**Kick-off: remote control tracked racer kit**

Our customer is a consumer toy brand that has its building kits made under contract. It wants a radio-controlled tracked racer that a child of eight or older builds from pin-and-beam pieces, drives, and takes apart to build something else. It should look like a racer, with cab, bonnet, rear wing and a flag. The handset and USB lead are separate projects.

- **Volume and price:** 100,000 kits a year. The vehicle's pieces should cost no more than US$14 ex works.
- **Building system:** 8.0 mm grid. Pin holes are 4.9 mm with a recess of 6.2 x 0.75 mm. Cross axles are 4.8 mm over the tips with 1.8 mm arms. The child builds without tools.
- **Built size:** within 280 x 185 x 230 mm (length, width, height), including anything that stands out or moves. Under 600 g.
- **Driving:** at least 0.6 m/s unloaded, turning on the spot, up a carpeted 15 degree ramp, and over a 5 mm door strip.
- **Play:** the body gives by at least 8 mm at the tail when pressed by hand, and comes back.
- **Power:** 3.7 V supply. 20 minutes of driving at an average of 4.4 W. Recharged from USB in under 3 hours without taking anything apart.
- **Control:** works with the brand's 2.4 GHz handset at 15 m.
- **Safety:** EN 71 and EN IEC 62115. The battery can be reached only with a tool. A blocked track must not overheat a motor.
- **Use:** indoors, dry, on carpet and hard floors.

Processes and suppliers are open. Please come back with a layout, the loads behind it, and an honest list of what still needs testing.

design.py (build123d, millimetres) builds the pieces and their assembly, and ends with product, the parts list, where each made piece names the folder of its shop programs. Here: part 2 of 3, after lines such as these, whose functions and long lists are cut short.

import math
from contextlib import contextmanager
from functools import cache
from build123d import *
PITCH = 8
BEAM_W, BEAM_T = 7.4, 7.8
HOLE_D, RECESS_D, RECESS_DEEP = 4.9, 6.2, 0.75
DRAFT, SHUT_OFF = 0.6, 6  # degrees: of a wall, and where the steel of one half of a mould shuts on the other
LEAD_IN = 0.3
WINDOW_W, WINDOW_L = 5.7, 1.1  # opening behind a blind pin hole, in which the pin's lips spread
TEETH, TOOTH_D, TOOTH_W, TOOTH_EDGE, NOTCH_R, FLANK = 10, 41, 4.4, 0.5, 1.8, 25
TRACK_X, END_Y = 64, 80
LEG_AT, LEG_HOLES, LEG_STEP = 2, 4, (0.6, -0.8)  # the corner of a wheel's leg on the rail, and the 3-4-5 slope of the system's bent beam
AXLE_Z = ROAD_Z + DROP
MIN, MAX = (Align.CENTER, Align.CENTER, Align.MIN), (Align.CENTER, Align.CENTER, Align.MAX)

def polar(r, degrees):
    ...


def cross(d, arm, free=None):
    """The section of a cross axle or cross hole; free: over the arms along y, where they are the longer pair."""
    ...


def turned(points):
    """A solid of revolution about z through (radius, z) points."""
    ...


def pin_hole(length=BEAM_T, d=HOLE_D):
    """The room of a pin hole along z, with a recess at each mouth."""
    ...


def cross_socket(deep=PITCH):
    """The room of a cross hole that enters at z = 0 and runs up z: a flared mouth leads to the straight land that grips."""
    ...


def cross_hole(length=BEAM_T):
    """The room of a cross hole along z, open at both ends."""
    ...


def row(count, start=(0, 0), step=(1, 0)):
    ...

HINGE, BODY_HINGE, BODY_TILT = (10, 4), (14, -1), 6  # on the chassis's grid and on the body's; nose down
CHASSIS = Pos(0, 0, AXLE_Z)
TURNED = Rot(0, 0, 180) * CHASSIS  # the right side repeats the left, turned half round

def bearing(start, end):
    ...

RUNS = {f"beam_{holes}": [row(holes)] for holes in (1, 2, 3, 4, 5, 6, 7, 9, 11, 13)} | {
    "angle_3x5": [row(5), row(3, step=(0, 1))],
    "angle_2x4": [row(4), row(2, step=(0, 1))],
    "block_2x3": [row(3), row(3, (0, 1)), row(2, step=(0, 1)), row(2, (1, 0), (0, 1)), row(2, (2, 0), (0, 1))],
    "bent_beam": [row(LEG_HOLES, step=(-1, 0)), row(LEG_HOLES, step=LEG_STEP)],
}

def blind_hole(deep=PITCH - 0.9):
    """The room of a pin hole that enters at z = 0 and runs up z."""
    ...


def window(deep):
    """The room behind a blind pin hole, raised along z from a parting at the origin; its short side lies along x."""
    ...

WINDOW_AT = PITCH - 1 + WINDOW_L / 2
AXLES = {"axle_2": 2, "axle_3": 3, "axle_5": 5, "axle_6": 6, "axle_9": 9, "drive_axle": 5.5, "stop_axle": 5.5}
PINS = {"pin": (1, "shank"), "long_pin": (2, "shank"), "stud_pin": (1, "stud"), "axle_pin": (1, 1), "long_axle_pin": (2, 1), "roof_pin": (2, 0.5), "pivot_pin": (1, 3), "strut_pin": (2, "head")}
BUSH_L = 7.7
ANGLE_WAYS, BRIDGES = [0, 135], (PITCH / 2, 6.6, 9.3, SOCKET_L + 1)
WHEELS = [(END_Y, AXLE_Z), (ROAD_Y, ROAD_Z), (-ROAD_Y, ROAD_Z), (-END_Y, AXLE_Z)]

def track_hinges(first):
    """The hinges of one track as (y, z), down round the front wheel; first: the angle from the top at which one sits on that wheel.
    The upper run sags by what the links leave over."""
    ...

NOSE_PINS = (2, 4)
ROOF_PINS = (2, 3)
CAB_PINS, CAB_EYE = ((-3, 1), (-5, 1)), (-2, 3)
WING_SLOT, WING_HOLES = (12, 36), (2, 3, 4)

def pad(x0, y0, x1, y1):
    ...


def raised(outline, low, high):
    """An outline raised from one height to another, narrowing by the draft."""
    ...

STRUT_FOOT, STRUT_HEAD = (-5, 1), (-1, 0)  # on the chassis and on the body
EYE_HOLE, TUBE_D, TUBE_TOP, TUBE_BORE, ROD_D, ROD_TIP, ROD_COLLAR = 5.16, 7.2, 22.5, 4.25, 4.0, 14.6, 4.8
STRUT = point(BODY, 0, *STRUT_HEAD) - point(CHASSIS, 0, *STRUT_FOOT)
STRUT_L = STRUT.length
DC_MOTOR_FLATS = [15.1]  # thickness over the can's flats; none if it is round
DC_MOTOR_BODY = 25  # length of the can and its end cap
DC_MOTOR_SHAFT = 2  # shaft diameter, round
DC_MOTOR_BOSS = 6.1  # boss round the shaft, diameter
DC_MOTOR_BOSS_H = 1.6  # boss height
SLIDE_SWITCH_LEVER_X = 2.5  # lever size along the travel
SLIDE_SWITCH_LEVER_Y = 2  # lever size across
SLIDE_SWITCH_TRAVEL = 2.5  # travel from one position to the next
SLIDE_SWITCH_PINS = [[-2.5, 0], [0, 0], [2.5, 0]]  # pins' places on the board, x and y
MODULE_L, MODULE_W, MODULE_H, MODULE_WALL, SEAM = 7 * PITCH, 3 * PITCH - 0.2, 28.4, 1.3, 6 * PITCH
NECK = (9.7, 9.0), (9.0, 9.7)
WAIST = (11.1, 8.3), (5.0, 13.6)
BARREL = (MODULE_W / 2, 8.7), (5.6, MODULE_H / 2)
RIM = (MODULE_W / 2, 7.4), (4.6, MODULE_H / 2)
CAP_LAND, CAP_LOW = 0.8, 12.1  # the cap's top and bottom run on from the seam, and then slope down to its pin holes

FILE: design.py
CASE_SECTIONS = [(PITCH / 2, NECK), (8.2, NECK), (13.4, WAIST), (17.2, WAIST), (18.8, BARREL), (44, BARREL), (SEAM, RIM)]
MODULE, SUN_TEETH, PLANET_TEETH, BACKLASH = 0.4, 10, 20, 0.07  # two equal planetary stages
SHIFT = 0.42  # the suns' profile lies so many modules out, that of planets and ring as far in; the contact ratio is 1.3 at a sun and 1.6 at the ring
RING_TEETH = SUN_TEETH + 2 * PLANET_TEETH
STAGE_RATIO = 1 + RING_TEETH / SUN_TEETH
PLANET_R = MODULE * (SUN_TEETH + PLANET_TEETH) / 2
GEAR_W, GEAR_GAP, PLANET_PIN, CARRIER_D, CARRIER_T, HUB_D, RUN = 3, 0.15, 2.4, 16.4, 1.3, 7.1, 0.2
CAN_FACE = SEAM - DC_MOTOR_BODY - 0.1
RING_END = CAN_FACE - DC_MOTOR_BOSS_H
FAST_STAGE = RING_END - GEAR_GAP - GEAR_W
SLOW_STAGE = FAST_STAGE - 2 * GEAR_GAP - CARRIER_T - GEAR_W
GEAR_FLOOR = SLOW_STAGE - 2 * GEAR_GAP - CARRIER_T
SPIGOT_T, SPIGOT_L = 0.9, 1.5  # locates the cap, and is the shear joint of its ultrasonic weld, drawn as welded
OBLONG, GATE_FLAT = 0.3, 0.6  # one pin hole in the face is so much longer than wide; a flat on each carrier and on the plate sinks its gate
LEAD_D, CORE_D, LEAD_PINCH = 2.4, 1, 2.0  # the cap pinches the lead's jacket against the case's rim
LEAD_AT, LEAD_END = SEAM + LEAD_PINCH / 2, 9.4
SUN_BORE = DC_MOTOR_SHAFT - 0.06  # pressed on the shaft's knurl
FACE_W = GEAR_W - 0.4  # planets and first sun leave room for the gates on their faces
SCREW_D, SCREW_HEAD, SCREW_SEAT, PILOT_D, CLEAR_D, WELL_D = 2.2, 4.2, 1.6, 1.7, 2.4, 4.6  # tapping screws 2.2


def gear(teeth, shift, under, over, backlash=BACKLASH):
    """An involute outline of 20 degrees with a tooth on +x, from so many modules under its shifted pitch circle to so many over it."""
    pitch_r = MODULE * teeth / 2
    root, tip = pitch_r + MODULE * (shift - under), pitch_r + MODULE * (shift + over)
    thinner = backlash - 2 * shift * MODULE * math.tan(math.radians(20))
    base = pitch_r * math.cos(math.radians(20))
    involute = lambda r: math.tan(a := math.acos(min(base / r, 1))) - a
    half = lambda r: math.degrees((math.pi * MODULE / 2 - thinner) / (2 * pitch_r) + involute(pitch_r) - involute(r))
    start, step = max(root, base), 360 / teeth
    with BuildSketch() as outline:
        with BuildLine():
            for k in range(teeth):
                at = lambda r, side: polar(r, k * step + side * half(r))
                for side in (-1, 1):
                    ThreePointArc(at(start, side), at((start + tip) / 2, side), at(tip, side))
                    if root < start:
                        Line(at(root, side), at(start, side))
                Line(at(tip, -1), at(tip, 1))
                Line(at(root, 1), polar(root, (k + 1) * step - half(root)))
        make_face()
    return outline.sketch


def sun_outline():
    return gear(SUN_TEETH, SHIFT, 1.2, 0.85)


def module_section(corners, inset=0, crown=0):
    """An octagon of the module; crown is the angle at which its top and bottom fall away from the middle."""
    (side_x, side_y), (top_x, top_y) = corners
    side, top = (side_x - inset, side_y - 0.4 * inset), (top_x - 0.4 * inset, top_y - inset - top_x * math.tan(math.radians(crown)))
    upper = [side, top, *[(0, top_y - inset)] * (crown > 0), (-top[0], top[1]), (-side[0], side[1])]
    with BuildSketch() as section:
        Polygon(*upper, *[(-x, -y) for x, y in upper], align=None)
    return section.sketch


CAN_ROOM_INSET = MODULE_WALL + (SEAM - RING_END) * math.tan(math.radians(DRAFT))


def lug_block(z):
    """The block that carries two pin holes across one end of the module."""
    with BuildSketch(Plane.YZ) as outline:
        with Locations((0, z)):
            SlotCenterToCenter(2 * PITCH, BEAM_T)
    return outline.sketch


def lug_rooms(z, way):
    return [Plane((way * 1.5 * PITCH, y, z), z_dir=(-way, 0, 0)) * blind_hole() for y in (PITCH, -PITCH)]


def face_rooms():
    """The pin holes in the module's output face, and the windows behind the holes that run across it."""
    with BuildPart() as oblong:
        for d, deep in ((RECESS_D, 0.2 + RECESS_DEEP), (HOLE_D + 0.05, PITCH - 0.8)):
            with BuildSketch(Plane.XY.offset(-0.1)):
                SlotCenterToCenter(OBLONG, d)
            extrude(amount=deep, taper=0.25)
    holes = [Pos(PITCH, 0, 0) * blind_hole(), Pos(-PITCH, 0, 0) * oblong.part]
    cores = [Pos(0, y, 0) * turned([(0, -0.1), (2.5, -0.1), (2.42, PITCH - 0.5), (0, PITCH - 0.5)]) for y in (PITCH, -PITCH)]
    return holes + cores + [Pos(way * (1.5 * PITCH - WINDOW_AT), y, PITCH / 2 + WINDOW_W / 2) * Rot(180, 0, 0) * window(PITCH / 2 + WINDOW_W / 2 + 0.1) for way in (1, -1) for y in (PITCH, -PITCH)]


def gear_room():
    """The inside of the gear case: the hub's bearing, the ring gear and the room of the can."""
    bore, disc = (HUB_D + RUN) / 2, CARRIER_D / 2 + 0.3
    with BuildPart() as room:
        add(turned([(0, 0), (bore, 0), (bore + 0.08, GEAR_FLOOR - LEAD_IN), (bore + 0.4, GEAR_FLOOR), (bore + 1.4, GEAR_FLOOR), (bore + 1.5, PITCH + 1.5),
                    (disc - 0.1, PITCH + 1.5), (disc, SLOW_STAGE), (0, SLOW_STAGE)]))
        ring = gear(RING_TEETH, -SHIFT, 0.52, 1.2, -BACKLASH)
        extrude(Pos(0, 0, SLOW_STAGE - 0.1) * Rot(0, 0, 180 / RING_TEETH) * ring, RING_END - SLOW_STAGE + 0.1)
        loft([Pos(0, 0, RING_END) * module_section(RIM, CAN_ROOM_INSET), Pos(0, 0, SEAM) * module_section(RIM, MODULE_WALL)], ruled=True)
    return room.part


def make_gear_case():
    """The module's housing: pin holes round its output face, a sloped shoulder and a waist behind them, and a ring gear inside."""
    with BuildPart() as case:
        loft([Pos(0, 0, z) * module_section(corners, crown=1) for z, corners in CASE_SECTIONS], ruled=True)
        extrude(lug_block(PITCH / 2), MODULE_W / 2, both=True, taper=DRAFT)
        behind = [Plane((way * (PITCH - WINDOW_W / 2), 0, WINDOW_AT), x_dir=(0, 0, 1), z_dir=(way, 0, 0)) * window(PITCH) for way in (1, -1)]
        add([*behind, *lug_rooms(PITCH / 2, 1), *lug_rooms(PITCH / 2, -1), *face_rooms(), gear_room()], mode=Mode.SUBTRACT)
    return case.part


def cap_room():
    """The inside of the motor cap, for the can's boss and tabs, and the notch that grips the lead."""
    with BuildPart() as room:
        for wide, high in ((MODULE_W - 5.4, DC_MOTOR_BOSS + 1.3), (5.4, 2 * PITCH + 1.6)):
            with BuildPart() as pocket:
                with BuildSketch(Plane.XY.offset(SEAM)):
                    RectangleRounded(wide, high, 1.2)
                extrude(amount=MODULE_L - SEAM - MODULE_WALL - 0.4, taper=DRAFT)
                fillet(pocket.faces().sort_by(Axis.Z)[-1].edges(), 0.8)
        with BuildSketch(Plane.XZ) as notch:
            with Locations((0, SEAM)):
                SlotOverall(2 * LEAD_PINCH, LEAD_D + 0.2, rotation=90)
        extrude(notch.sketch, -MODULE_H / 2 - 0.1)
    return room.part


def under_cap_slopes():
    half = [(MODULE_L, 0), (MODULE_L, SEAM + CAP_LAND), (MODULE_H / 2, SEAM + CAP_LAND), (CAP_LOW, MODULE_L - PITCH / 2)]
    with BuildPart() as room:
        with BuildSketch(Plane.YZ):
            Polygon(*half, *[(-y, z) for y, z in reversed(half)], align=None)
        extrude(amount=MODULE_L, both=True)
    return room.part


def make_motor_cap():
    """Closes the module and holds the can down; two pin holes run across it."""
    lug = MODULE_L - PITCH / 2
    with BuildPart() as cap:
        loft([Pos(0, 0, SEAM) * module_section(RIM, 0.1), Pos(0, 0, lug) * module_section(RIM, 0.05)], ruled=True)
        add(under_cap_slopes(), mode=Mode.INTERSECT)
        extrude(lug_block(lug), MODULE_W / 2, both=True)
        with BuildSketch(Plane.XY.offset(SEAM)):
            add(module_section(RIM, MODULE_WALL))
            add(module_section(RIM, MODULE_WALL + SPIGOT_T), mode=Mode.SUBTRACT)
            Rectangle(PITCH, MODULE_H, mode=Mode.SUBTRACT)
        extrude(amount=SPIGOT_L, dir=(0, 0, -1), taper=2)
        behind = [Pos(way * (1.5 * PITCH - WINDOW_AT), y, lug - WINDOW_W / 2) * window(PITCH) for way in (1, -1) for y in (PITCH, -PITCH)]
        add([cap_room(), *lug_rooms(lug, 1), *lug_rooms(lug, -1), *behind], mode=Mode.SUBTRACT)
    return cap.part


def make_motor_plate():
    # Keyed in the gear case: it centres the can's boss, holds its flats and keeps the planets in
    with BuildPart() as plate:
        with BuildSketch():
            add(outline := module_section(RIM, CAN_ROOM_INSET + 0.1))
            with Locations((0, -GATE_FLAT)):
                Rectangle(MODULE_W, outline.bounding_box().size.Y, mode=Mode.INTERSECT)
        extrude(amount=DC_MOTOR_BOSS_H)
        chamfer(plate.faces().sort_by(Axis.Z)[0].edges(), LEAD_IN)
        with Locations((0, 0, DC_MOTOR_BOSS_H)):
            with GridLocations(DC_MOTOR_FLATS[0] + 0.1 + 1.6, 0, 2, 1):
                Box(1.6, 10, 3, align=MIN)
        r = DC_MOTOR_BOSS / 2 + 0.05
        add(turned([(0, 0), (r, 0), (r, DC_MOTOR_BOSS_H - LEAD_IN), (r + LEAD_IN, DC_MOTOR_BOSS_H), (0, DC_MOTOR_BOSS_H)]), mode=Mode.SUBTRACT)
    return plate.part


def carrier():
    """A disc from z = 0 with three planet pins."""
    r, top = PLANET_PIN / 2, CARRIER_T + GEAR_GAP + GEAR_W - 0.1
    with BuildPart() as part:
        with BuildSketch():
            Circle(CARRIER_D / 2)
            with Locations((GATE_FLAT, 0)):
                Rectangle(CARRIER_D, 2 * CARRIER_D, mode=Mode.INTERSECT)
        extrude(amount=CARRIER_T)
        with PolarLocations(PLANET_R, 3):
            add(turned([(0, CARRIER_T), (r, CARRIER_T), (r, top - LEAD_IN), (r - LEAD_IN, top), (0, top)]))
    return part.part


def make_output_carrier():
    """Its hub reaches down to the module's face, tapered like its bearing, with the socket for the drive axle."""
    face = -GEAR_FLOOR - GEAR_GAP + 0.3
    with BuildPart() as part:
        add(carrier())
        add(turned([(0, 0), (HUB_D / 2 + 0.09, 0), (HUB_D / 2, face + LEAD_IN), (HUB_D / 2 - LEAD_IN, face), (0, face)]))
        add(Pos(0, 0, face) * cross_socket(BEAM_T), mode=Mode.SUBTRACT)
        add(turned([(0, face + BEAM_T + 1.3), (1.8, face + BEAM_T + 1.3), (1.9, CARRIER_T), (0, CARRIER_T)]), mode=Mode.SUBTRACT)
    return part.part


def make_sun_carrier():
    """Carries the fast planets and the slow stage's sun; it runs on the end of the motor's shaft."""
    with BuildPart() as part:
        add(carrier())
        extrude(sun_outline(), GEAR_W + GEAR_GAP, dir=(0, 0, -1))
        Cylinder((DC_MOTOR_SHAFT + RUN) / 2, 3 * GEAR_W, mode=Mode.SUBTRACT)
    return part.part


def make_sun():
    with BuildPart() as sun:
        extrude(sun_outline(), FACE_W)
        add(turned([(0, 0), (SUN_BORE / 2, 0), (SUN_BORE / 2, FACE_W - 0.2), (DC_MOTOR_SHAFT / 2 + 0.1, FACE_W), (0, FACE_W)]), mode=Mode.SUBTRACT)
    return sun.part


def make_planet():
    with BuildPart() as planet:
        extrude(gear(PLANET_TEETH, -SHIFT, 1.1, 1), FACE_W)
        Cylinder((PLANET_PIN + RUN) / 2, FACE_W, align=MIN, mode=Mode.SUBTRACT)
    return planet.part


def screw(length):
    """A pan-head tapping screw: its head bears on z = 0."""
    r, head = SCREW_D / 2, SCREW_HEAD / 2
    with BuildPart() as part:
        add(turned([(0, -length), (0.2, -length), (r, 1.76 - length), (r, 0), (head, 0), (head, 1.06), (1.4, 1.83), (0, 1.83)]))
        extrude(Pos(0, 0, 0.9) * cross(2.2, 0.5), 1, mode=Mode.SUBTRACT)
    return part.part


def make_long_screw():
    return screw(9.5)


# ---- Battery and receiver box, on the chassis grid
BOX_W, BOX_L, BOX_R, BOX_WALL = 7 * PITCH - 0.2, 9 * PITCH, 3, 1.6
BOX_TOP, BOX_SEAM, BOX_BOTTOM = 16, 4.2, -18
SHOULDER_R, END_R, LID_LINE, LID_STEP = 4.5, 1.2, 10, 0.25  # the cover's long and short upper edges, and the line round it
TUB_LINE, DIMPLE_D, DIMPLE_DEEP = -1.4, 4.5, 0.3  # the step round the tub; the shallow marks over the cover's screw bosses
LEDGE_HOLES, LEDGES = 3, {5: 3.5, -5: 2.5}  # where each ledge lies, and how far it reaches to each side, in pitches
BOX_SCREWS = [(x, y) for x in (-13, 13) for y in (-25, 25)]
BOARD_W, BOARD_L, BOARD_R, BOARD_T, BOARD_TOP, LEAD_HOLE_D = 48, 62, 2, 1.6, -1, 1.0
BOARD_UNDER = BOARD_TOP - BOARD_T
SENSE_OHMS = 0.2  # in each bridge, which chops at 0.2 V
LIMIT_A = 0.2 / SENSE_OHMS
CELL_W, CELL_L, CELL_T, CELL_AT, CELL_GAP = 25, 37, 7, (-3, -8), 0.5  # pouch cell 702535 with its protection board, lying across the box
BAY_W, BAY_REAR, BAY_FRONT, BAY_TOP, BAY_WALL, BAY_R = 44, CELL_AT[1] - CELL_W / 2 - CELL_GAP, 19, -8, 1.4, 0.4
FENCE_Y, FENCE_T, FENCE_END = CELL_AT[1] + CELL_W / 2 + CELL_GAP, 1.2, 12  # a rib between the cell and its plug
REACH_W, REACH_TOP = 32, -5.5  # the bay is deeper round the cell's plug, for a finger at each end of it
DOOR_W, DOOR_REAR, DOOR_FRONT, DOOR_T, DOOR_GAP, DOOR_TILT = BAY_W + 3, -32, BAY_FRONT + 1.5, 1.6, 0.4, 12
TAB_X, TAB_W, TAB_L, TAB_T = 19.5, 4, 3, 1.3  # the door hooks over the tub's floor at its front
DOOR_SCREW_Y, DOOR_SCREW_D, DOOR_SCREW_L, DOOR_HOLE_D, INSERT_D, INSERT_L = -27, 2.5, 8, 2.9, 3.5, 4  # a captive screw in a brass insert
RETAINER_D, RETAINER_T = 5, 0.5
INSERT_AT = BOX_BOTTOM + DOOR_T + RETAINER_T + 0.3
PAD_W, PAD_L, PAD_T = 25, 20, 2  # foam under the cell, squeezed by 30 %
SWITCH_X, SWITCH_Y, SWITCH_TRAVEL, KNOB_X = -21, -14, SLIDE_SWITCH_TRAVEL, -4 * PITCH
SLIDER_T, SLIDER_ARM, SLIDER_TONGUE, SLIDER_OVER, SLIDER_PLAY = 3, 5, 16, 0.4, 0.15
RAIL_X, RAIL_T, RAIL_H = BOX_WALL + 0.25 - BOX_W / 2, 1.5, 5  # the slider's rail, inside the wall
GUIDES, GUIDE_T = (-26, 12), 1.4  # ribs round the rail, so far apart that a push on the top of the handle can't jam it
MOTOR_SOCKETS, CELL_SOCKET, CHARGE_SOCKET = [(20.5, 5), (20.5, 14)], (-3, 12.6), (0, 27.5)
PH_L, PH_W, PH_H, PH_MATED, PH_PINS = PH = 5.9, 4.5, 6, 8, [(0.55, y) for y in (-1, 1)]  # JST PH, two ways, for the motors
XH_L, XH_W, XH_H, XH_MATED, XH_PINS = XH = 9.9, 5.75, 7, 9.8, [(0.525, y) for y in (-2.5, 0, 2.5)]  # JST XH, three ways, for the cell and its thermistor
PLUG_GRIP, GRIP_L, WINDOW_GAP = 0.04, 12, 0.4  # a motor plug's grip stands over the cover
USB_L, USB_W, USB_H, USB_MOUTH, USB_TONGUE, USB_DEEP = 8.94, 3.16, 10, (8.34, 2.56), (6.69, 0.7), 6.2  # USB Type-C receptacle
USB_PINS, USB_LEGS = [(x, y) for y in (-1, 1) for x in (-2, 0, 2)], [(-4.2, 0), (4.2, 0)]
PORT_L, PORT_W, PORT_TOP = 13.4, 7.8, BOARD_UNDER - USB_H + 0.2  # a well under the box for the grip of a USB Type-C plug, 12.35 x 6.5
POST_WEB = 4.2
PEG_D, PEG_H = 2.5, 2  # in the tub's corners, to locate the cover
DOCK = (15, -1, 20)  # the step in the cover where the motor plugs go in: inner edge, rear and front
LAMPS = (20.5, -6), (20.5, 25)  # status light and charging light

MOTOR_SOCKET_PLACES = [Pos(x, y, BOARD_TOP) for x, y in MOTOR_SOCKETS]
CELL_SOCKET_PLACE = Pos(*CELL_SOCKET, BOARD_UNDER) * Rot(180, 0, 90)
CHARGE_SOCKET_PLACE = Pos(*CHARGE_SOCKET, BOARD_UNDER) * Rot(180, 0, 0)


def on_board(place, pins):
    """The holes in the board for the pins of a part."""
    return sorted(tuple(round(v, 3) for v in tuple((place * Pos(*pin)).position)[:2]) for pin in pins)


SWITCH_PINS = [(SWITCH_X, SWITCH_Y - SWITCH_TRAVEL / 2 - x) for x, _ in SLIDE_SWITCH_PINS]
MOTOR_PINS = [on_board(place, PH_PINS) for place in MOTOR_SOCKET_PLACES]
CELL_PINS, CHARGE_PINS = on_board(CELL_SOCKET_PLACE, XH_PINS), on_board(CHARGE_SOCKET_PLACE, USB_PINS + USB_LEGS)


def box_outline(inset=0):
    with BuildSketch() as outline:
        RectangleRounded(BOX_W - 2 * inset, BOX_L - 2 * inset, BOX_R - inset)
    return outline.sketch


def centred(at, wide, long):
    return pad(at[0] - wide / 2, at[1] - long / 2, at[0] + wide / 2, at[1] + long / 2)


def cupped(outline, mouth, floor, radius):
    """The room of a pocket whose corners are all rounded, from its mouth to its floor."""
    with BuildPart() as room:
        add(raised(outline, mouth, floor))
        fillet(room.edges().filter_by(lambda edge: not math.isclose(edge.center().Z, mouth, abs_tol=0.01)), radius)
    return room.part


def crown(plane, wide, top, radius):
    """What lies under a flat top whose two edges are rounded, seen square to the plane."""
    with BuildPart() as part:
        with BuildSketch(plane) as section:
            Polygon((-wide / 2, top), (-wide / 2, top - 2 * radius), (-BOX_L, BOX_SEAM - 1), (BOX_L, BOX_SEAM - 1), (wide / 2, top - 2 * radius), (wide / 2, top), align=None)
            fillet(section.vertices().group_by(Axis.Y)[-1], radius)
        extrude(amount=BOX_L, both=True)
    return part.part


def dock_outline(more=0):
    inner, rear, front = DOCK
    with BuildSketch() as outline:
        add(pad(inner - more, rear - more, BOX_W, front + more))
        fillet(outline.vertices(), BOX_WALL + more)
    return outline.sketch


def cover_room():
    """The inside of the box's cover, round the dock and the slider's guides."""
    rail_top, keeper = BOX_SEAM + RAIL_H + 2 * SLIDER_PLAY, RAIL_X + RAIL_T + SLIDER_PLAY
    with BuildPart() as room:
        add(raised(box_outline(BOX_WALL), BOX_SEAM, BOX_TOP - BOX_WALL))
        add(raised(dock_outline(BOX_WALL), BOX_TOP, BOX_SEAM), mode=Mode.SUBTRACT)
        fillet(room.faces().sort_by(Axis.Z)[-1].edges(), BOX_WALL / 2)
        with BuildSketch(Plane.XZ) as shoulders:
            for way in (1, -1):
                x, z = BOX_W / 2 - BOX_WALL, BOX_TOP - BOX_WALL
                Polygon(*[(way * a, b) for a, b in [(x, z - 2.6), (x, z), (x - 2.6, z)]][::way], align=None)
        extrude(shoulders.sketch, BOX_L, both=True, mode=Mode.SUBTRACT)
        for y in GUIDES:
            add(raised(pad(-BOX_W / 2, y - GUIDE_T / 2, keeper + GUIDE_T, y + GUIDE_T / 2), BOX_TOP, rail_top), mode=Mode.SUBTRACT)
            add(raised(pad(keeper - 0.1, y - GUIDE_T / 2 - 0.1, keeper + GUIDE_T + 0.1, y + GUIDE_T / 2 + 0.1), BOX_TOP, BOX_SEAM + 1.5), mode=Mode.SUBTRACT)
    return room.part


def ledge_ends(way):
    return [Plane((way * reach * PITCH, i * PITCH, PITCH), z_dir=(-way, 0, 0)) for i, reach in LEDGES.items()]


def ledge_rooms(way):
    return [end * blind_hole() for end in ledge_ends(way)]


def ledge_pockets():
    """They core the front ledge's barrels out from below."""
    return [raised(centred((x * PITCH, max(LEDGES) * PITCH), 5.2, 4.4), BOX_SEAM, PITCH + 1.4) for x in (-2, 2)]


LEDGE_PLACES = [(x * PITCH, y * PITCH, PITCH) for x, _ in row(LEDGE_HOLES, ((1 - LEDGE_HOLES) / 2, 0)) for y in LEDGES]


def slider_notch():
    """Where the switch slider passes the cover's wall."""
    reach = SLIDER_TONGUE / 2 + SLIDER_OVER + 0.35
    with BuildPart() as notch:
        extrude(Pos(0, 0, BOX_SEAM) * pad(-BOX_W / 2 - 1, SWITCH_Y - SWITCH_TRAVEL - reach, BOX_WALL + 1 - BOX_W / 2, SWITCH_Y + reach), SLIDER_T + 0.5, taper=SHUT_OFF)
    return notch.part


def make_box_cover():
    """The upper half of the box, with a ledge of pin holes at each end."""
    ledge = LEDGE_HOLES * PITCH / 2 - 0.1
    with BuildPart() as cover:
        add(raised(box_outline(LID_STEP), BOX_SEAM, BOX_TOP + 1))
        add(crown(Plane.XZ, BOX_W - 2 * LID_STEP, BOX_TOP, SHOULDER_R), mode=Mode.INTERSECT)
        add(crown(Plane.YZ, BOX_L - 2 * LID_STEP, BOX_TOP, END_R), mode=Mode.INTERSECT)
        add(raised(box_outline(), BOX_SEAM, LID_LINE))
        for i, reach in LEDGES.items():
            way = 1 if i > 0 else -1
            y0, y1 = sorted((way * (BOX_L / 2 - 1), i * PITCH + way * (PITCH / 2 - 0.1)))
            add(raised(pad(-ledge, y0, ledge, y1), BOX_SEAM, PITCH + BEAM_T / 2))
            with BuildSketch(Plane.YZ):
                with Locations((i * PITCH, PITCH)):
                    Circle(BEAM_W / 2)
                    Polygon(*[(way * y, z) for y, z in [(-6, BOX_SEAM - PITCH), (3.8, BOX_SEAM - PITCH), (3.7, 0), (-6, 0)]][::way], align=None)
            extrude(amount=reach * PITCH - 0.1, both=True)
        add([cover_room(), *ledge_pockets()], mode=Mode.SUBTRACT)
        with BuildPart(mode=Mode.SUBTRACT) as dock:
            add(raised(dock_outline(), BOX_TOP + 0.1, BOX_SEAM + BOX_WALL))
            fillet(dock.faces().sort_by(Axis.Z)[0].edges(), BOX_WALL / 2)
        with Locations(*BOX_SCREWS):
            roof, ball = BOX_TOP - BOX_WALL, DIMPLE_D ** 2 / 8 / DIMPLE_DEEP
            add(turned([(0, BOARD_TOP), (SCREW_D + 0.2, BOARD_TOP), (SCREW_D + 0.4, roof - 0.6), (SCREW_D + 1, roof), (0, roof)]))
            add(turned([(0, BOARD_TOP), (PILOT_D / 2 + 0.05, BOARD_TOP), (PILOT_D / 2 - 0.1, roof), (0, roof)]), mode=Mode.SUBTRACT)
            with Locations((0, 0, BOX_TOP - DIMPLE_DEEP + ball)):
                Sphere(ball, mode=Mode.SUBTRACT)
        with Locations(*[(x, y, BOX_SEAM) for x, y in MOTOR_SOCKETS]):
            Box(PH_W + 2 * WINDOW_GAP, PH_L + 2 * WINDOW_GAP, 2 * BOX_WALL + 1, mode=Mode.SUBTRACT)
        with Locations(*[(x, y, BOX_TOP) for x, y in LAMPS]):
            Cylinder(1, 2 * BOX_WALL + 1, mode=Mode.SUBTRACT)
        add(slider_notch(), mode=Mode.SUBTRACT)
        with Locations(*LEDGE_PLACES):
            add(pin_hole(), mode=Mode.SUBTRACT)
        for way in (1, -1):
            add(ledge_rooms(way), mode=Mode.SUBTRACT)
            for i, reach in LEDGES.items():
                add(Pos(way * (reach * PITCH - WINDOW_AT), i * PITCH, BOX_SEAM) * window(PITCH), mode=Mode.SUBTRACT)
    return cover.part


def door_outline(gap=0):
    with BuildSketch() as outline:
        with Locations((0, (DOOR_REAR + DOOR_FRONT) / 2)):
            RectangleRounded(DOOR_W + 2 * gap, DOOR_FRONT - DOOR_REAR + 2 * gap, 2 + gap)
    return outline.sketch


def reach_outline(more=0):
    return pad(CELL_SOCKET[0] - REACH_W / 2 - more, FENCE_Y + FENCE_T - more, CELL_SOCKET[0] + REACH_W / 2 + more, BAY_FRONT + more)


def tab_slots(y0, y1, low):
    """The openings for the door's tabs, between two lines across the box."""
    return [raised(pad(x - TAB_W / 2 - DOOR_GAP, y0, x + TAB_W / 2 + DOOR_GAP, y1), low, BOX_BOTTOM + DOOR_T + TAB_T + 1) for x in (-TAB_X, TAB_X)]


def bay_room():
    """What is open underneath: the cell's bay, the door's rebate, the insert's hole and the well of the charge socket."""
    seat, cell_end = BOX_BOTTOM + DOOR_T, CELL_AT[0] + CELL_L / 2 + CELL_GAP
    with BuildPart() as room:
        add(cupped(pad(-BAY_W / 2, BAY_REAR, BAY_W / 2, BAY_FRONT), BOX_BOTTOM, BAY_TOP, BAY_R))
        add(cupped(reach_outline(-0.1), BAY_TOP - 3, REACH_TOP, BAY_R))
        add(raised(pad(-BAY_W / 2 - 1, FENCE_Y, FENCE_END, FENCE_Y + FENCE_T), BAY_TOP, BAY_TOP - CELL_T), mode=Mode.SUBTRACT)
        add(raised(pad(cell_end, BAY_REAR - 1, cell_end + FENCE_T, BAY_REAR + 3), BAY_TOP, BAY_TOP - CELL_T), mode=Mode.SUBTRACT)
        extrude(Pos(0, 0, BOX_BOTTOM) * door_outline(DOOR_GAP), DOOR_T)
        add(tab_slots(BAY_FRONT - 1, DOOR_FRONT + DOOR_GAP, seat))
        r, pocket, end = INSERT_D / 2, RETAINER_D / 2 + 0.2, BOX_BOTTOM + DOOR_SCREW_L + 0.8
        add(Pos(0, DOOR_SCREW_Y) * turned([(0, seat), (pocket, seat), (pocket, INSERT_AT), (r, INSERT_AT), (r - 0.04, INSERT_AT + INSERT_L), (r - 0.3, INSERT_AT + INSERT_L), (r - 0.33, end), (0, end)]))
        add(cupped(centred(CHARGE_SOCKET, PORT_L, PORT_W), BOX_BOTTOM, PORT_TOP, BAY_R))
    return room.part


def screw_wells():
    """The box is screwed shut from below, through the posts that carry the board."""
    seat = BOARD_UNDER - SCREW_SEAT
    well = turned([(0, BOX_BOTTOM), (WELL_D / 2 + 0.15, BOX_BOTTOM), (WELL_D / 2, seat), (CLEAR_D / 2, seat), (CLEAR_D / 2, BOARD_UNDER), (0, BOARD_UNDER)])
    return [Pos(x, y, 0) * well for x, y in BOX_SCREWS]


def make_box_tub():
    # The lower half: hollow posts for the board inside, the cell's bay and the charge socket's well underneath
    floor = BOX_BOTTOM + BOX_WALL
    with BuildPart() as tub:
        add(raised(box_outline(LID_STEP), BOX_SEAM, BOX_BOTTOM))
        fillet(tub.faces().sort_by(Axis.Z)[0].edges(), 1.5)
        add(raised(box_outline(), BOX_SEAM, TUB_LINE))
        with BuildPart(mode=Mode.SUBTRACT) as inside:
            add(raised(box_outline(BOX_WALL), BOX_SEAM, floor))
            add(raised(pad(-BOX_W, -BOX_L, BOX_W, DOOR_FRONT + DOOR_GAP + BAY_WALL), floor - 0.5, floor + DOOR_T), mode=Mode.SUBTRACT)
            add(raised(pad(-BAY_W / 2 - BAY_WALL, BAY_REAR - BAY_WALL, BAY_W / 2 + BAY_WALL, BAY_FRONT + BAY_WALL), floor, BAY_TOP + BAY_WALL), mode=Mode.SUBTRACT)
            low, deck = inside.faces().filter_by(Axis.Z).sort_by(Axis.Z)[:2]
            fillet(low.edges() + deck.edges().sort_by(Axis.Y)[:-1], BAY_WALL / 2)
        add(raised(reach_outline(BAY_WALL - 0.2), BAY_TOP, REACH_TOP + BAY_WALL))
        add(raised(centred(CHARGE_SOCKET, PORT_L + 2 * BAY_WALL, PORT_W + 2 * BAY_WALL), floor, PORT_TOP + BAY_WALL))
        with Locations(*BOX_SCREWS):
            add(turned([(0, floor), (WELL_D / 2 + 1.3, floor), (WELL_D / 2 + 1.1, BOARD_UNDER), (0, BOARD_UNDER)]))
        for x, y in BOX_SCREWS:  # the posts are webbed to the bay's wall
            y0, y1 = sorted((y, BAY_REAR - BAY_WALL / 2 if y < 0 else BAY_FRONT + BAY_WALL / 2))
            add(raised(pad(x - POST_WEB / 2, y0, x + POST_WEB / 2, y1), floor, BAY_TOP + BAY_WALL))
        top = BOX_BOTTOM + DOOR_SCREW_L + 2
        add(Pos(0, DOOR_SCREW_Y) * turned([(0, floor), (INSERT_D + 0.1, floor), (INSERT_D, top), (0, top)]))
        with GridLocations(BOX_W - 2 * BOX_R, BOX_L - 2 * BOX_R, 2, 2):
            r, top = PEG_D / 2, BOX_SEAM + PEG_H
            add(turned([(0, floor), (r + 0.9, floor), (r + 0.65, BOX_SEAM), (r, BOX_SEAM), (r - 0.03, top - LEAD_IN), (r - LEAD_IN, top), (0, top)]))
        for y in GUIDES:
            add(raised(pad(1 - BOX_W / 2, y - GUIDE_T / 2 - 0.1, RAIL_X + RAIL_T + 0.3, y + GUIDE_T / 2 + 0.1), floor, BOX_SEAM))
        add([bay_room(), *tab_slots(DOOR_FRONT, DOOR_FRONT + TAB_L + 1, floor)], mode=Mode.SUBTRACT)
        add(screw_wells(), mode=Mode.SUBTRACT)
        with Locations((*CELL_SOCKET, REACH_TOP)):
            Box(XH_L + 2 * WINDOW_GAP, XH_W + 2 * WINDOW_GAP, 4, mode=Mode.SUBTRACT)
        with Locations((*CHARGE_SOCKET, PORT_TOP)):
            Box(USB_L + 2 * WINDOW_GAP, USB_W + 2 * WINDOW_GAP, 4, mode=Mode.SUBTRACT)
    return tub.part


def tab_outlines():
    return [pad(x - TAB_W / 2, DOOR_FRONT - 2, x + TAB_W / 2, DOOR_FRONT + TAB_L) for x in (-TAB_X, TAB_X)]


def make_box_door():
    # Lies on z = 0, with two tabs at its front and the screw at its rear
    with BuildPart() as door:
        with BuildSketch():
            add(door_outline())
            with Locations((0, DOOR_SCREW_Y)):
                Circle(DOOR_HOLE_D / 2, mode=Mode.SUBTRACT)
        extrude(amount=DOOR_T)
        for tab in tab_outlines():
            extrude(Pos(0, 0, DOOR_T) * tab, TAB_T)
        chamfer(door.edges().filter_by(Axis.X).group_by(Axis.Y)[-1], LEAD_IN)
    return door.part

def make_door_screw():
    """A pan-head machine screw: its head bears on z = 0."""
    r = DOOR_SCREW_D / 2
    with BuildPart() as part:
        add(turned([(0, -DOOR_SCREW_L), (r - 0.3, -DOOR_SCREW_L), (r, 0.3 - DOOR_SCREW_L), (r, 0), (2.5, 0), (2.5, 0.94), (1.45, 2.1), (0, 2.1)]))
        extrude(Pos(0, 0, 0.9) * cross(2.6, 0.6), 1.3, mode=Mode.SUBTRACT)
    return part.part


def make_door_insert():
    with BuildPart() as insert:
        Cylinder(INSERT_D / 2, INSERT_L, align=MAX)
        Cylinder(DOOR_SCREW_D / 2, INSERT_L, align=MAX, mode=Mode.SUBTRACT)
    return insert.part


def make_screw_retainer():
    with BuildPart() as washer:
        Cylinder(RETAINER_D / 2, RETAINER_T, align=MIN)
        Cylinder(DOOR_SCREW_D / 2 - 0.03, RETAINER_T, align=MIN, mode=Mode.SUBTRACT)
    return washer.part


def make_cell_pad():
    with BuildPart() as foam:
        Box(PAD_W, PAD_L, PAD_T, align=MIN)
    return foam.part


def make_cell():
    with BuildPart() as cell:
        Box(CELL_L, CELL_W, CELL_T, align=MIN)
        fillet(cell.edges().filter_by(Axis.X), 1.5)
    return cell.part


def make_receiver_board():
    # The bare board
    with BuildPart() as board:
        with BuildSketch():
            RectangleRounded(BOARD_W, BOARD_L, BOARD_R)
            with Locations(*BOX_SCREWS):
                Circle(CLEAR_D / 2, mode=Mode.SUBTRACT)
            with Locations(*SWITCH_PINS, *MOTOR_PINS[0], *MOTOR_PINS[1], *CELL_PINS, *CHARGE_PINS):
                Circle(LEAD_HOLE_D / 2, mode=Mode.SUBTRACT)
        extrude(amount=BOARD_T)
    return board.part


def make_switch_slider():
    # Its knob stands outside the box at the origin, with a cross hole; the rail runs inside the wall, and the arm reaches the switch along +x
    rail, lever = RAIL_X - KNOB_X, SWITCH_X - KNOB_X
    rear, front = GUIDES[0] - SWITCH_Y - GUIDE_T, GUIDES[1] - SWITCH_Y + SWITCH_TRAVEL + GUIDE_T
    with BuildPart() as slider:
        with BuildSketch():
            add(pad(0, -SLIDER_ARM / 2, lever + 2.6, SLIDER_ARM / 2))
            add(pad(0, -SLIDER_TONGUE / 2, rail + RAIL_T / 2, SLIDER_TONGUE / 2))
            with Locations((lever, 0)):
                Rectangle(SLIDE_SWITCH_LEVER_Y - 0.04, SLIDE_SWITCH_LEVER_X - 0.04, mode=Mode.SUBTRACT)
        extrude(amount=SLIDER_T)
        add(raised(pad(rail, rear, rail + RAIL_T, front), 0, RAIL_H))
        add(turned([(0, 0), (BEAM_W / 2 + 0.1, 0), (BEAM_W / 2, BUSH_L - 0.2), (0, BUSH_L - 0.2)]))
        add(Pos(0, 0, BUSH_L / 2 - 0.1) * cross_hole(BUSH_L - 0.2), mode=Mode.SUBTRACT)
    return slider.part


def header(long, wide, high, mated, pins):
    """A socket, seated on z = 0; its row of pins runs along y, off the middle toward the keyed side."""
    with BuildPart() as socket:
        Box(wide, long, high, align=MIN)
        with Locations((0, 0, 1.5)):
            Box(wide - 1, long - 1, high, align=MIN, mode=Mode.SUBTRACT)
            with Locations((wide / 2, 0, 0)):
                Box(2, 1.2, high, align=MIN, mode=Mode.SUBTRACT)
        with Locations(*pins):
            Box(0.6, 0.6, 3.4, align=MAX)
    return socket.part


def housing(long, wide, high, mated, pins):
    """A plug with its key, in the socket's coordinates."""
    with BuildPart() as plug:
        with Locations((0, 0, 1.5)):
            Box(wide - 1 + PLUG_GRIP, long - 1 + PLUG_GRIP, high - 1.5, align=MIN)
            with Locations((wide / 2 - 0.5, 0, 0)):
                Box(0.9, 1, high - 1.5, align=MIN)
        with Locations((0, 0, high)):
            Box(wide, long, mated - high, align=MIN)
    return plug.part


def make_motor_socket():
    return header(*PH)


def make_motor_plug():
    with BuildPart() as plug:
        add(housing(*PH))
        with BuildSketch(Plane.XY.offset(PH_MATED)):
            RectangleRounded(PH_W, PH_L, 1)
        extrude(amount=GRIP_L)
        with BuildSketch(Plane.XY.offset(PH_MATED + GRIP_L - 1.5)):
            RectangleRounded(PH_W + 1.2, PH_L + 1.2, 1.6)
        extrude(amount=1.5)
    return plug.part


def make_cell_socket():
    return header(*XH)


def make_cell_plug():
    return housing(*XH)


def make_charge_socket():
    """Seated on z = 0, its mouth upward."""
    with BuildPart() as socket:
        with BuildSketch():
            SlotOverall(USB_L, USB_W)
        extrude(amount=USB_H)
        with BuildSketch(Plane.XY.offset(USB_H)):
            SlotOverall(*USB_MOUTH)
        extrude(amount=-USB_DEEP, mode=Mode.SUBTRACT)
        with Locations((0, 0, USB_H - USB_DEEP)):
            Box(*USB_TONGUE, 4.45, align=MIN)
        with Locations(*USB_PINS, *USB_LEGS):
            Box(0.3, 0.6, BOARD_T + 0.6, align=MAX)
    return socket.part


# ---- The kit: each piece's shape, material and colour
ABS, POM, NYLON = "ABS", "acetal (POM)", "PA6"
BLACK, LIME, WHITE, BLUE = "#17181b plastic", "#86c232 plastic", "#f3f2ec plastic", "#1f62b8 plastic"
GREY, DARK_GREY, TAN = "#a4a8ae plastic", "#63676d plastic", "#cdb88a plastic"
KIT = {
    **{f"Black beam {n}": (f"beam_{n}", ABS, BLACK) for n in (1, 2, 3, 4, 5, 6, 7, 9, 11, 13)},
    **{f"Lime beam {n}": (f"beam_{n}", ABS, LIME) for n in (2, 3, 5, 9, 11)},
    **{f"White beam {n}": (f"beam_{n}", ABS, WHITE) for n in (5, 11)},
    "Black angle 3x5": ("angle_3x5", ABS, BLACK), "Lime angle 3x5": ("angle_3x5", ABS, LIME), "Angle 2x4": ("angle_2x4", ABS, BLACK),
    "Block 2x3": ("block_2x3", ABS, BLACK), "Bent beam": ("bent_beam", ABS, BLACK), "Crank": ("crank", ABS, BLACK), "Cross member 7": ("cross_member_7", ABS, BLACK),
    "Black pin": ("pin", POM, BLACK), "Blue pin": ("pin", POM, BLUE), "Tan pin": ("pin", POM, TAN), "Long pin": ("long_pin", POM, BLUE),
    "Axle pin": ("axle_pin", POM, BLUE), "Long axle pin": ("long_axle_pin", POM, BLUE), "Roof pin": ("roof_pin", POM, BLUE), "Stud pin": ("stud_pin", POM, BLUE), "Pivot pin": ("pivot_pin", POM, BLACK),
    "Black long pin": ("long_pin", POM, BLACK), "Strut pin": ("strut_pin", POM, BLACK),
    **{f"Axle {n}": (f"axle_{n}", POM, BLACK) for n in (2, 5, 6, 9)},
    "Axle 3": ("axle_3", POM, GREY), "Drive axle": ("drive_axle", POM, DARK_GREY), "Stop axle": ("stop_axle", POM, GREY),
    "Bush": ("bush", ABS, BLACK), "Half bush": ("half_bush", ABS, BLACK), "Axle joiner": ("axle_joiner", ABS, BLACK),
    "Cross block": ("cross_block", ABS, BLACK), "Cross block 3": ("cross_block_3", ABS, BLACK),
    "Connector": ("connector", ABS, BLACK), "Angle connector": ("angle_connector", ABS, BLACK),
    **{f"{side} {panel} panel": (f"{side.lower()}_{panel}_panel", ABS, colour) for side in ("Left", "Right") for panel, colour in (("nose", LIME), ("roof", WHITE), ("cab", WHITE))},
    "Wing": ("wing", ABS, BLACK), "Mast": ("mast", NYLON, BLACK), "Flag": ("flag", "PET", BLACK), "Lens": ("lens", "PC", "clear"),
    "Strut tube": ("strut_tube", ABS, BLACK), "Strut rod": ("strut_rod", POM, BLACK), "Strut spring": ("strut_spring", "stainless steel 304", "steel"),
    "Gear case": ("gear_case", POM, GREY), "Motor cap": ("motor_cap", POM, GREY), "Motor plate": ("motor_plate", ABS, GREY),
    "Output carrier": ("output_carrier", POM, WHITE), "Sun carrier": ("sun_carrier", POM, WHITE), "Sun": ("sun", POM, WHITE), "Planet": ("planet", NYLON, WHITE),
    "Box cover": ("box_cover", ABS, GREY), "Box tub": ("box_tub", ABS, GREY), "Box door": ("box_door", ABS, GREY), "Switch slider": ("switch_slider", POM, DARK_GREY),
    "Receiver board": ("receiver_board", "FR4", "green"), "Cell pad": ("cell_pad", "foam", "black foam"),
    "Lime sprocket": ("sprocket", ABS, LIME), "White sprocket": ("sprocket", ABS, WHITE), "Track link": ("track_link", POM, DARK_GREY),
}
MOTOR, SWITCH = "small brushed DC motor 130, 3.7 V, 13000 rpm, knurled shaft, with PTC cut-out", "slide switch SPDT, 11.6 x 4, 2.5 mm travel, lever 4"
BOUGHT = {
    "Motor can": {"bought": MOTOR, "material": "steel", "finish": "zinc steel", "grams": 16.6},
    "Motor shaft": {"bought": MOTOR, "material": "steel", "finish": "steel", "grams": 0.27},
    "Switch body": {"bought": SWITCH, "material": "zinc steel", "finish": "zinc steel", "grams": 0.51},
    "Switch lever": {"bought": SWITCH, "material": "pom", "finish": "black plastic", "grams": 0.04},
    "Cell": {"bought": "lithium polymer pouch cell 702535, 3.7 V, 550 mAh, 15 C, with protection board and 10k thermistor, three leads", "material": "foil pouch, lithium polymer", "finish": "silver foil", "grams": 14},
    "Motor socket": {"bought": "JST PH socket, 2 ways, 2 A", "material": "PA6", "finish": "white plastic", "grams": 0.15},
    "Motor plug": {"bought": "JST PH plug, 2 ways, 2 A, with a moulded grip on its lead", "material": "PA6", "finish": "black plastic", "grams": 0.5},
    "Cell socket": {"bought": "JST XH socket, 3 ways, 3 A", "material": "PA6", "finish": "white plastic", "grams": 0.4},
    "Cell plug": {"bought": "JST XH plug, 3 ways, 3 A", "material": "PA6", "finish": "white plastic", "grams": 0.35},
    "Charge socket": {"bought": "USB-C socket for charging, upright, 6 pins through the board, 10 high, 5 V, 3 A", "material": "stainless steel", "finish": "steel", "grams": 0.7},
    "Hose": {"bought": "corrugated tube NW 4.5, unslit, 7.1 outside, 5 inside, cut to 50 from the coil", "material": "PP", "finish": "#8f9398 plastic", "grams": 0.5, "flexible": True},
    "Long screw": {"bought": "TAPPING 2.2x9.5"},
    "Door screw": {"bought": f"ISO7045 M{DOOR_SCREW_D}x{DOOR_SCREW_L}"}, "Door insert": {"bought": f"INSERT M{DOOR_SCREW_D}x{INSERT_L}"},
    "Screw retainer": {"bought": "push-on retaining washer for M2.5, nylon, 5 x 0.5", "material": "PA6", "finish": "white plastic", "grams": 0.01},
}

# Where a shape takes a pin or an axle, and where it offers one, in its own coordinates
grid = lambda holes: [(x * PITCH, y * PITCH, 0) for x, y in holes]
PIN_HOLES = {shape: grid({hole for run in runs for hole in run}) for shape, runs in RUNS.items()} | {
    **{shape: [(0, 0, 0)] for shape in ("crank", "cross_block_3", "connector")},
    "cross_member_7": grid(row(7, (-3, 0))), "cross_block": grid([(1, 0)]), "wing": grid([(way * k, 0) for way in (1, -1) for k in WING_HOLES]),
    "box_cover": [(way * (reach - 0.5) * PITCH, i * PITCH, PITCH) for way in (1, -1) for i, reach in LEDGES.items()] + LEDGE_PLACES,
    "gear_case": [(x * PITCH, y * PITCH, PITCH / 2) for x in (-1, 1) for y in (-1, 0, 1)],
    "motor_cap": [(x * PITCH, y * PITCH, MODULE_L - PITCH / 2) for x in (-1, 1) for y in (-1, 1)],
}
CROSS_HOLES = {
    **{shape: [(0, 0, 0)] for shape in ("bush", "half_bush", "sprocket", "cross_block")},
    "axle_joiner": [(0, 0, -PITCH / 2)], "switch_slider": [(0, 0, PITCH / 2)], "cross_block_3": grid([(-1, 0), (1, 0)]), "crank": grid([(1, 0)]),
    "connector": grid([(1, 0)]), "angle_connector": grid([polar(1, way) for way in ANGLE_WAYS]), "output_carrier": [(0, 0, PITCH / 2 - GEAR_FLOOR)],
    **{f"{name}_nose_panel": [(side * 3 * PITCH, i * PITCH, 0) for i in NOSE_PINS] for name, side in (("left", -1), ("right", 1))},
    **{f"{name}_roof_panel": [(side * 2.75 * PITCH, i * PITCH, 3 * PITCH) for i in ROOF_PINS] for name, side in (("left", -1), ("right", 1))},
    **{f"{name}_cab_panel": [(side * 3 * PITCH, i * PITCH, j * PITCH) for i, j in CAB_PINS] for name, side in (("left", -1), ("right", 1))},
}
stretch = lambda start, end, kind: (((0, 0, start * PITCH), (0, 0, end * PITCH)), kind)
SHANKS = {shape: [stretch(above - 1, above, "snap")] + [stretch(0, 1, "press")] * (above - 1) + [stretch(-1, 0, "snap")] * (below == "shank") for shape, (above, below) in PINS.items()}
CROSS_ENDS = {shape: [stretch(-length / 2, length / 2, "press")] for shape, length in AXLES.items()} | {
    **{shape: [stretch(-1, 0, "press")] for shape in ("axle_pin", "long_axle_pin", "roof_pin", "mast")},
    "pivot_pin": [stretch(-PINS["pivot_pin"][1], 0, "press")],
}

# ---- The building steps. Each put() is one step of the instructions
COPIES, PLACES, BODIES, JOINS, GROUPS, STEPS = {}, {}, {"chassis": []}, [], [], [[]]
LEFT, RIGHT, AHEAD, UP, DOWN = (-1, 0, 0), (1, 0, 0), (0, 1, 0), (0, 0, 1), (0, 0, -1)
SIDES, FRAMES = (("left", -1), ("right", 1)), (("left", CHASSIS), ("right", TURNED))
current_body, HOSE_PINS = ["chassis"], {}


def at(frame, layer, i, j, turn=0, facing=1):
    """A piece lying in a layer of a frame's grid: its z across the vehicle, its x turned up from forward."""
    return frame * Location(Plane((layer * PITCH, i * PITCH, j * PITCH), (0, *polar(1, turn)), (facing, 0, 0)))


def way_in(frame, way):
    return tuple(round(v, 4) for v in (frame * Pos(*way)).position - frame.position)


def step(name, way, travel):
    """way: where it comes from, or a list of straight moves from its place outward; the first of a group has none."""
    return {"put": [name]} | ({"path": way} if isinstance(way, list) else {"from": list(way), "travel": travel} if way else {})


def put(piece, place, way=None, travel=20, body=None):
    """Adds a copy, and the step that puts it there."""
    COPIES.setdefault(piece, []).append(place)
    name = f"{piece}-{len(COPIES[piece])}"
    PLACES[name] = place
    BODIES.setdefault(body or current_body[-1], []).append(name)
    STEPS[-1].append(step(name, way, travel))
    return name


def with_last():
    """The last two copies are one bought unit, and go in together."""
    last = STEPS[-1].pop()
    STEPS[-1][-1]["put"] += last["put"]


@contextmanager
def group(name, way=None, travel=20, body=None):
    """What is put inside is built aside, and then comes from way as one."""
    STEPS.append([])
    current_body.append(body or current_body[-1])
    yield
    current_body.pop()
    GROUPS.append({"group": name, "steps": STEPS.pop()})
    STEPS[-1].append(step("@" + name, way, travel))


def build_box():
    switch = CHASSIS * Pos(SWITCH_X, SWITCH_Y - SWITCH_TRAVEL / 2, BOARD_TOP) * Rot(0, 0, -90)
    under_screw = lambda z: CHASSIS * Pos(0, DOOR_SCREW_Y, z) * Rot(180, 0, 0)
    tub = put("Box tub", CHASSIS)
    JOINS.append([put("Door insert", under_screw(INSERT_AT), DOWN), tub, "press"])
    with group("receiver", UP, 30):
        board = put("Receiver board", CHASSIS * Pos(0, 0, BOARD_UNDER))
        JOINS.append([put("Switch body", switch, UP), board, "solder"])
        lever = put("Switch lever", switch, body="switch")
        with_last()
        for place in MOTOR_SOCKET_PLACES:
            JOINS.append([put("Motor socket", CHASSIS * place, UP), board, "solder"])
        JOINS.append([put("Cell socket", CHASSIS * CELL_SOCKET_PLACE, DOWN), board, "solder"])
        JOINS.append([put("Charge socket", CHASSIS * CHARGE_SOCKET_PLACE, DOWN), board, "solder"])
    JOINS.append([put("Switch slider", CHASSIS * Pos(KNOB_X, SWITCH_Y, BOX_SEAM + SLIDER_PLAY), UP, body="switch"), lever, "press"])
    put("Box cover", CHASSIS, UP, 30)
    for x, y in BOX_SCREWS:
        put("Long screw", CHASSIS * Pos(x, y, BOARD_UNDER - SCREW_SEAT) * Rot(180, 0, 0), DOWN, 30)
    put("Cell", CHASSIS * Pos(*CELL_AT, BAY_TOP - CELL_T), DOWN)
    JOINS.append([put("Cell plug", PLACES["Cell socket-1"], DOWN), "Cell socket-1", "press"])
    # The screw is first driven through the retainer, which then stays on it and keeps it in the door
    retainer = put("Screw retainer", under_screw(INSERT_AT), DOWN)
    with group("door", [(0, *polar(-TAB_L - 1, DOOR_TILT)), (0, 0, -20)]):
        door = put("Box door", CHASSIS * Pos(0, 0, BOX_BOTTOM))
        JOINS.append([put("Cell pad", CHASSIS * Pos(*CELL_AT, BOX_BOTTOM + DOOR_T), UP), door, "glue"])
    STEPS[-1][-1]["turn"] = {"at": list((CHASSIS * Pos(0, DOOR_FRONT + DOOR_GAP, BOX_BOTTOM + DOOR_T)).position), "axis": [1, 0, 0], "angle": DOOR_TILT}
    JOINS.append([retainer, put("Door screw", under_screw(BOX_BOTTOM), DOWN), "press"])


def module_place(frame):
    return at(frame, -5.5, -END_Y / PITCH, 0)


def build_module(name, frame, phase):
    """A motor module, filled from the rear; phase: how its output is turned."""
    place = module_place(frame)
    rear = way_in(place, UP)
    case = put("Gear case", place)
    for stage, piece, z, turn in (("slow", "Output carrier", SLOW_STAGE, phase), ("fast", "Sun carrier", FAST_STAGE, phase * STAGE_RATIO)):
        put(piece, place * Pos(0, 0, z - GEAR_GAP - CARRIER_T) * Rot(0, 0, turn), rear, 30, f"{name} drive" if stage == "slow" else f"{name} sun carrier")
        for k in range(3):
            spin = (180 - (turn + 120 * k) * RING_TEETH) / PLANET_TEETH
            put("Planet", place * Rot(0, 0, turn + 120 * k) * Pos(PLANET_R, 0, z) * Rot(0, 0, spin), rear, 20, f"{name} {stage} planet {k + 1}")
    with group(f"{name} motor", rear, 30):
        put("Motor can", motor := place * Pos(0, 0, CAN_FACE) * Rot(180, 0, 90))
        shaft = put("Motor shaft", motor, body=f"{name} rotor")
        with_last()
        put("Motor plate", place * Pos(0, 0, RING_END), way_in(place, DOWN))
        sun = put("Sun", place * Pos(0, 0, FAST_STAGE) * Rot(0, 0, phase * STAGE_RATIO ** 2), way_in(place, DOWN), body=f"{name} rotor")
        JOINS.append([sun, shaft, "press"])
    JOINS.append([put("Motor cap", place, rear), case, "weld"])


STRUT_TURN = math.degrees(math.atan2(STRUT.Z, STRUT.Y))


def strut_foot(side):
    return at(CHASSIS, 4 * side, *STRUT_FOOT, STRUT_TURN)


def build_strut(name, side):
    """The spring goes on the rod, and the tube snaps over the rod's barbs."""
    foot, below = strut_foot(side), way_in(strut_foot(side), LEFT)
    rod = put("Strut rod", foot * Pos(STRUT_L, 0, 0), body=f"{name} strut rod")
    put("Strut spring", foot * Pos(TUBE_TOP, 0, 0) * Rot(0, 90, 0), below, 35, f"{name} strut rod")
    JOINS.append([rod, put("Strut tube", foot, below, body=f"{name} strut tube"), "snap"])


TIES = [(5, -2), (-6, -1), (-6, -2)]  # the cross members between the posts, before and behind the box


def build_centre_frame():
    """Struts, posts and corner blocks on each side of the box, and the cross members between them."""
    for name, side in SIDES:
        out, inward = (side, 0, 0), (-side, 0, 0)
        on = lambda layer, i, j, turn=0, facing=1: at(CHASSIS, side * layer, i, j, turn, facing)
        put("Pivot pin", on(2.5, *STRUT_FOOT, facing=-side), out)
        put("Bush", on(3, *STRUT_FOOT, turn=90), out, 30)
        with group(f"{name} strut", out):
            build_strut(name, side)
        put("Long pin", on(3.5, 5, 1, facing=side), out)
        put("Black beam 6", on(4, 5, 1, -90), out)
        put("Black pin", on(4.5, 5, 0), out)
        with group(f"{name} front block", out):
            put("Block 2x3", on(5, 5, 0))
            put("Blue pin", on(5.5, 6, 0), out)
            put("Black long pin", on(4.5, 7, 1, facing=-side), inward)
            put("Black beam 1", on(4, 7, 1), inward)
        with group(f"{name} rear post", out):
            put("Block 2x3", on(5, -7, 0))
            put("Black pin", on(4.5, -5, 0), inward)
            put("Long pin", on(4.5, -6, 0, facing=side), inward)
            put("Block 2x3", on(4, -6, 0, -90), inward)
        if side < 0:
            for i, j in TIES:
                put("Black pin", at(CHASSIS, -3.5, i, j), RIGHT)
                put("Cross member 7", CHASSIS * Pos(0, i * PITCH, j * PITCH), RIGHT, 60)
                put("Black pin", at(CHASSIS, 3.5, i, j), RIGHT)
            put("Cross member 7", CHASSIS * Pos(0, 7 * PITCH, PITCH), RIGHT, 60)
    # Two short beams stand on the upper rear member, behind the left half of the box
    for x in (-2, -1):
        put("Black long pin", CHASSIS * Pos(x * PITCH, -6 * PITCH, -PITCH / 2), UP, 30)
    for j in (0, 1):
        put("Black beam 3", CHASSIS * Pos(-3 * PITCH, -6 * PITCH, j * PITCH), UP)


def build_bumper():
    """Two cross members before the front module, pinned to its free end; at their right end stands the body's right post."""
    ahead = lambda x, i, j, turn=0: CHASSIS * Pos(x * PITCH, i * PITCH, j * PITCH) * Rot(90, 0, turn)
    for j in (-1, 1):
        put("Black pin", ahead(-1, 11.5, j), AHEAD)
        put("Cross member 7", ahead(0, 12, j), AHEAD)
    for x in (-2, 2):
        for j in (-1, 1):
            put("Black pin", ahead(x, 12.5, j), AHEAD)
        put("Black beam 3", ahead(x, 13, -1, 90), AHEAD)
    with group("right post", RIGHT):
        put("Black beam 3", at(CHASSIS, 5, 12, -1, 90))
        for layer, j, way in ((4.5, -1, LEFT), (5.5, 0, RIGHT), (4.5, 1, LEFT)):
            put("Long pin", at(CHASSIS, layer, 12, j, facing=-1), way)
        put("Black angle 3x5", at(CHASSIS, 4, 12, HINGE[1], -90, -1), LEFT)
        put("Black beam 1", at(CHASSIS, 4, 12, -1), LEFT)


def build_left_post():
    """The body's left post, and the pins that take the bumper's left end."""
    put("Long pin", at(CHASSIS, -5.5, 12, 0), RIGHT)
    put("Block 2x3", at(CHASSIS, -5, 10, 0), RIGHT)
    for i in (10, 11):
        put("Black pin", at(CHASSIS, -4.5, i, 1), RIGHT)
    put("Angle 2x4", at(CHASSIS, -4, HINGE[0], 1, 90, -1), RIGHT)
    put("Long pin", at(CHASSIS, -4.5, 12, 1), RIGHT)
    put("Black beam 3", at(CHASSIS, -4, 12, -1, 90), RIGHT)
    put("Black pin", at(CHASSIS, -3.5, 12, -1), RIGHT)


def build_legs(frame):
    """The rail, and on it two bent beams that overlap; a straight beam beside each leg is its axle's second bearing."""
    inward, slope = way_in(frame, RIGHT), bearing((0, 0), LEG_STEP)
    _, upper, lower, _ = row(LEG_HOLES, (LEG_AT, 0), LEG_STEP)
    put("Black beam 11", at(frame, -7, -5, 0))
    put("Long pin", at(frame, -6.5, LEG_AT, 0), inward)
    put("Black pin", at(frame, -6.5, -LEG_AT, 0), inward)
    put("Bent beam", at(frame, -6, LEG_AT, 0), inward)
    put("Black beam 4", at(frame, -6, -LEG_AT, 0, 180 - slope), inward)
    for i, j in ((1, 0), (-1, 0), lower, (-lower[0], lower[1]), (-upper[0], upper[1])):
        put("Black pin", at(frame, -5.5, i, j), inward)
    put("Bent beam", at(frame, -5, -LEG_AT, 0, 180, -1), inward)
    put("Black beam 4", at(frame, -5, LEG_AT, 0, slope), inward)


def build_side_frame(name, frame):
    """End beams, motor module, legs and track guard of the left side; the right side is the same on the turned grid."""
    out, inward = way_in(frame, LEFT), way_in(frame, RIGHT)
    for end in (1, -1):
        put("Blue pin", at(frame, -5.5, 7 * end, 0), out)
    with group(f"{name} drive end", out, 90):
        with group(f"{name} motor module"):
            build_module(name, frame, phase_of(name, 3))
        if name == "right":
            build_bumper()
        for i in (-11, -9):
            put("Black pin", at(frame, -5.5, i, 0, 90), out)
        put("Black beam 9", at(frame, -6, -12, 0), out)
    # A short beam in the idler's dish is its second bearing; on the left the longer pin also takes the block of the body's post
    with group(f"{name} idler end", out, 30):
        put("Black beam 9", at(frame, -6, 4, 0))
        put("Black pin", at(frame, -6.5, 9, 0), out)
        put("Long pin" if name == "left" else "Black pin", at(frame, -6.5, 11, 0), out)
        put("Black beam 3", at(frame, -7, 9, 0), out)
        put("Stop axle", wheel_place(name, frame, 0, 0.75), inward, 45, f"{name} {WHEEL_NAMES[0]}")
    for end in (1, -1):
        put("Blue pin", at(frame, -6.5, 4 * end, 0), out)
        put("Axle pin", at(frame, -6.5, 5 * end, 0), out)
    with group(f"{name} legs", out, 30):
        build_legs(frame)
    # The raised short beam keeps the track's upper run off the frame
    put("Black long pin", at(frame, -5.5, 6, 1, facing=-1), out)
    put("Black beam 2", at(frame, -6, 5, 1), out)
    put("Black pin", at(frame, -6.5, 5, 1), out)
    put("Black beam 2", at(frame, -7, 5, 1), out)
    if name == "left":
        build_left_post()
    else:
        put("Stud pin", at(frame, -5.5, 7, 1), out)


# Each track's hinges, on its own side's grid; the angle is where one sits on the idler
TRACKS = {"left": track_hinges(32), "right": track_hinges(16)}
WHEEL_NAMES = ("idler 1", "idler 2", "idler 3", "drive")  # the first idler is the end wheel, the other two are the road wheels


def phase_of(name, wheel):
    """How a wheel is turned so that a notch takes the nearest hinge."""
    y, z = WHEELS[wheel]
    near = min(TRACKS[name], key=lambda hinge: math.dist(hinge, (y, z)))
    return math.degrees(math.atan2(near[1] - z, near[0] - y)) % (360 / TEETH)


def wheel_place(name, frame, wheel, inward):
    """On a wheel's axis, so many pitches in from the middle of its track."""
    y, z = WHEELS[wheel]
    return at(frame, inward - TRACK_X / PITCH, y / PITCH, (z - AXLE_Z) / PITCH, phase_of(name, wheel))


def build_wheels(name, frame):
    out = way_in(frame, LEFT)
    for k, wheel in enumerate(WHEEL_NAMES):
        body = f"{name} {wheel}"
        if wheel == "drive":
            put("Drive axle", wheel_place(name, frame, k, 0.75), out, 25, body)
        elif k:
            put("Axle 6", wheel_place(name, frame, k, 1), out, 25, body)
            put("Half bush", wheel_place(name, frame, k, 3.75), [way_in(frame, (PITCH / 2, 0, 0)), (0, 0, -15)], body=body)
        for piece, layer in [("Bush", 1)] * (k > 0) + [("Lime sprocket" if k % 2 else "White sprocket", 0), ("Bush", -1)]:
            put(piece, wheel_place(name, frame, k, layer), out, 30, body)


def build_track(name, frame):
    hinges, links = TRACKS[name], []
    for (y0, z0), (y1, z1) in zip(hinges, hinges[1:] + hinges[:1]):
        place = frame * Location(Plane((-TRACK_X, y1, z1 - AXLE_Z), (-1, 0, 0), (0, z0 - z1, y1 - y0)))
        links.append(put("Track link", place, way_in(place, UP), 10))
    JOINS.extend([a, b, "snap"] for a, b in zip(links, links[1:] + links[:1]))


PILLAR_SLOPE, PILLAR_CLOCK = -21, 45  # on the body; the lower connector is turned up and out
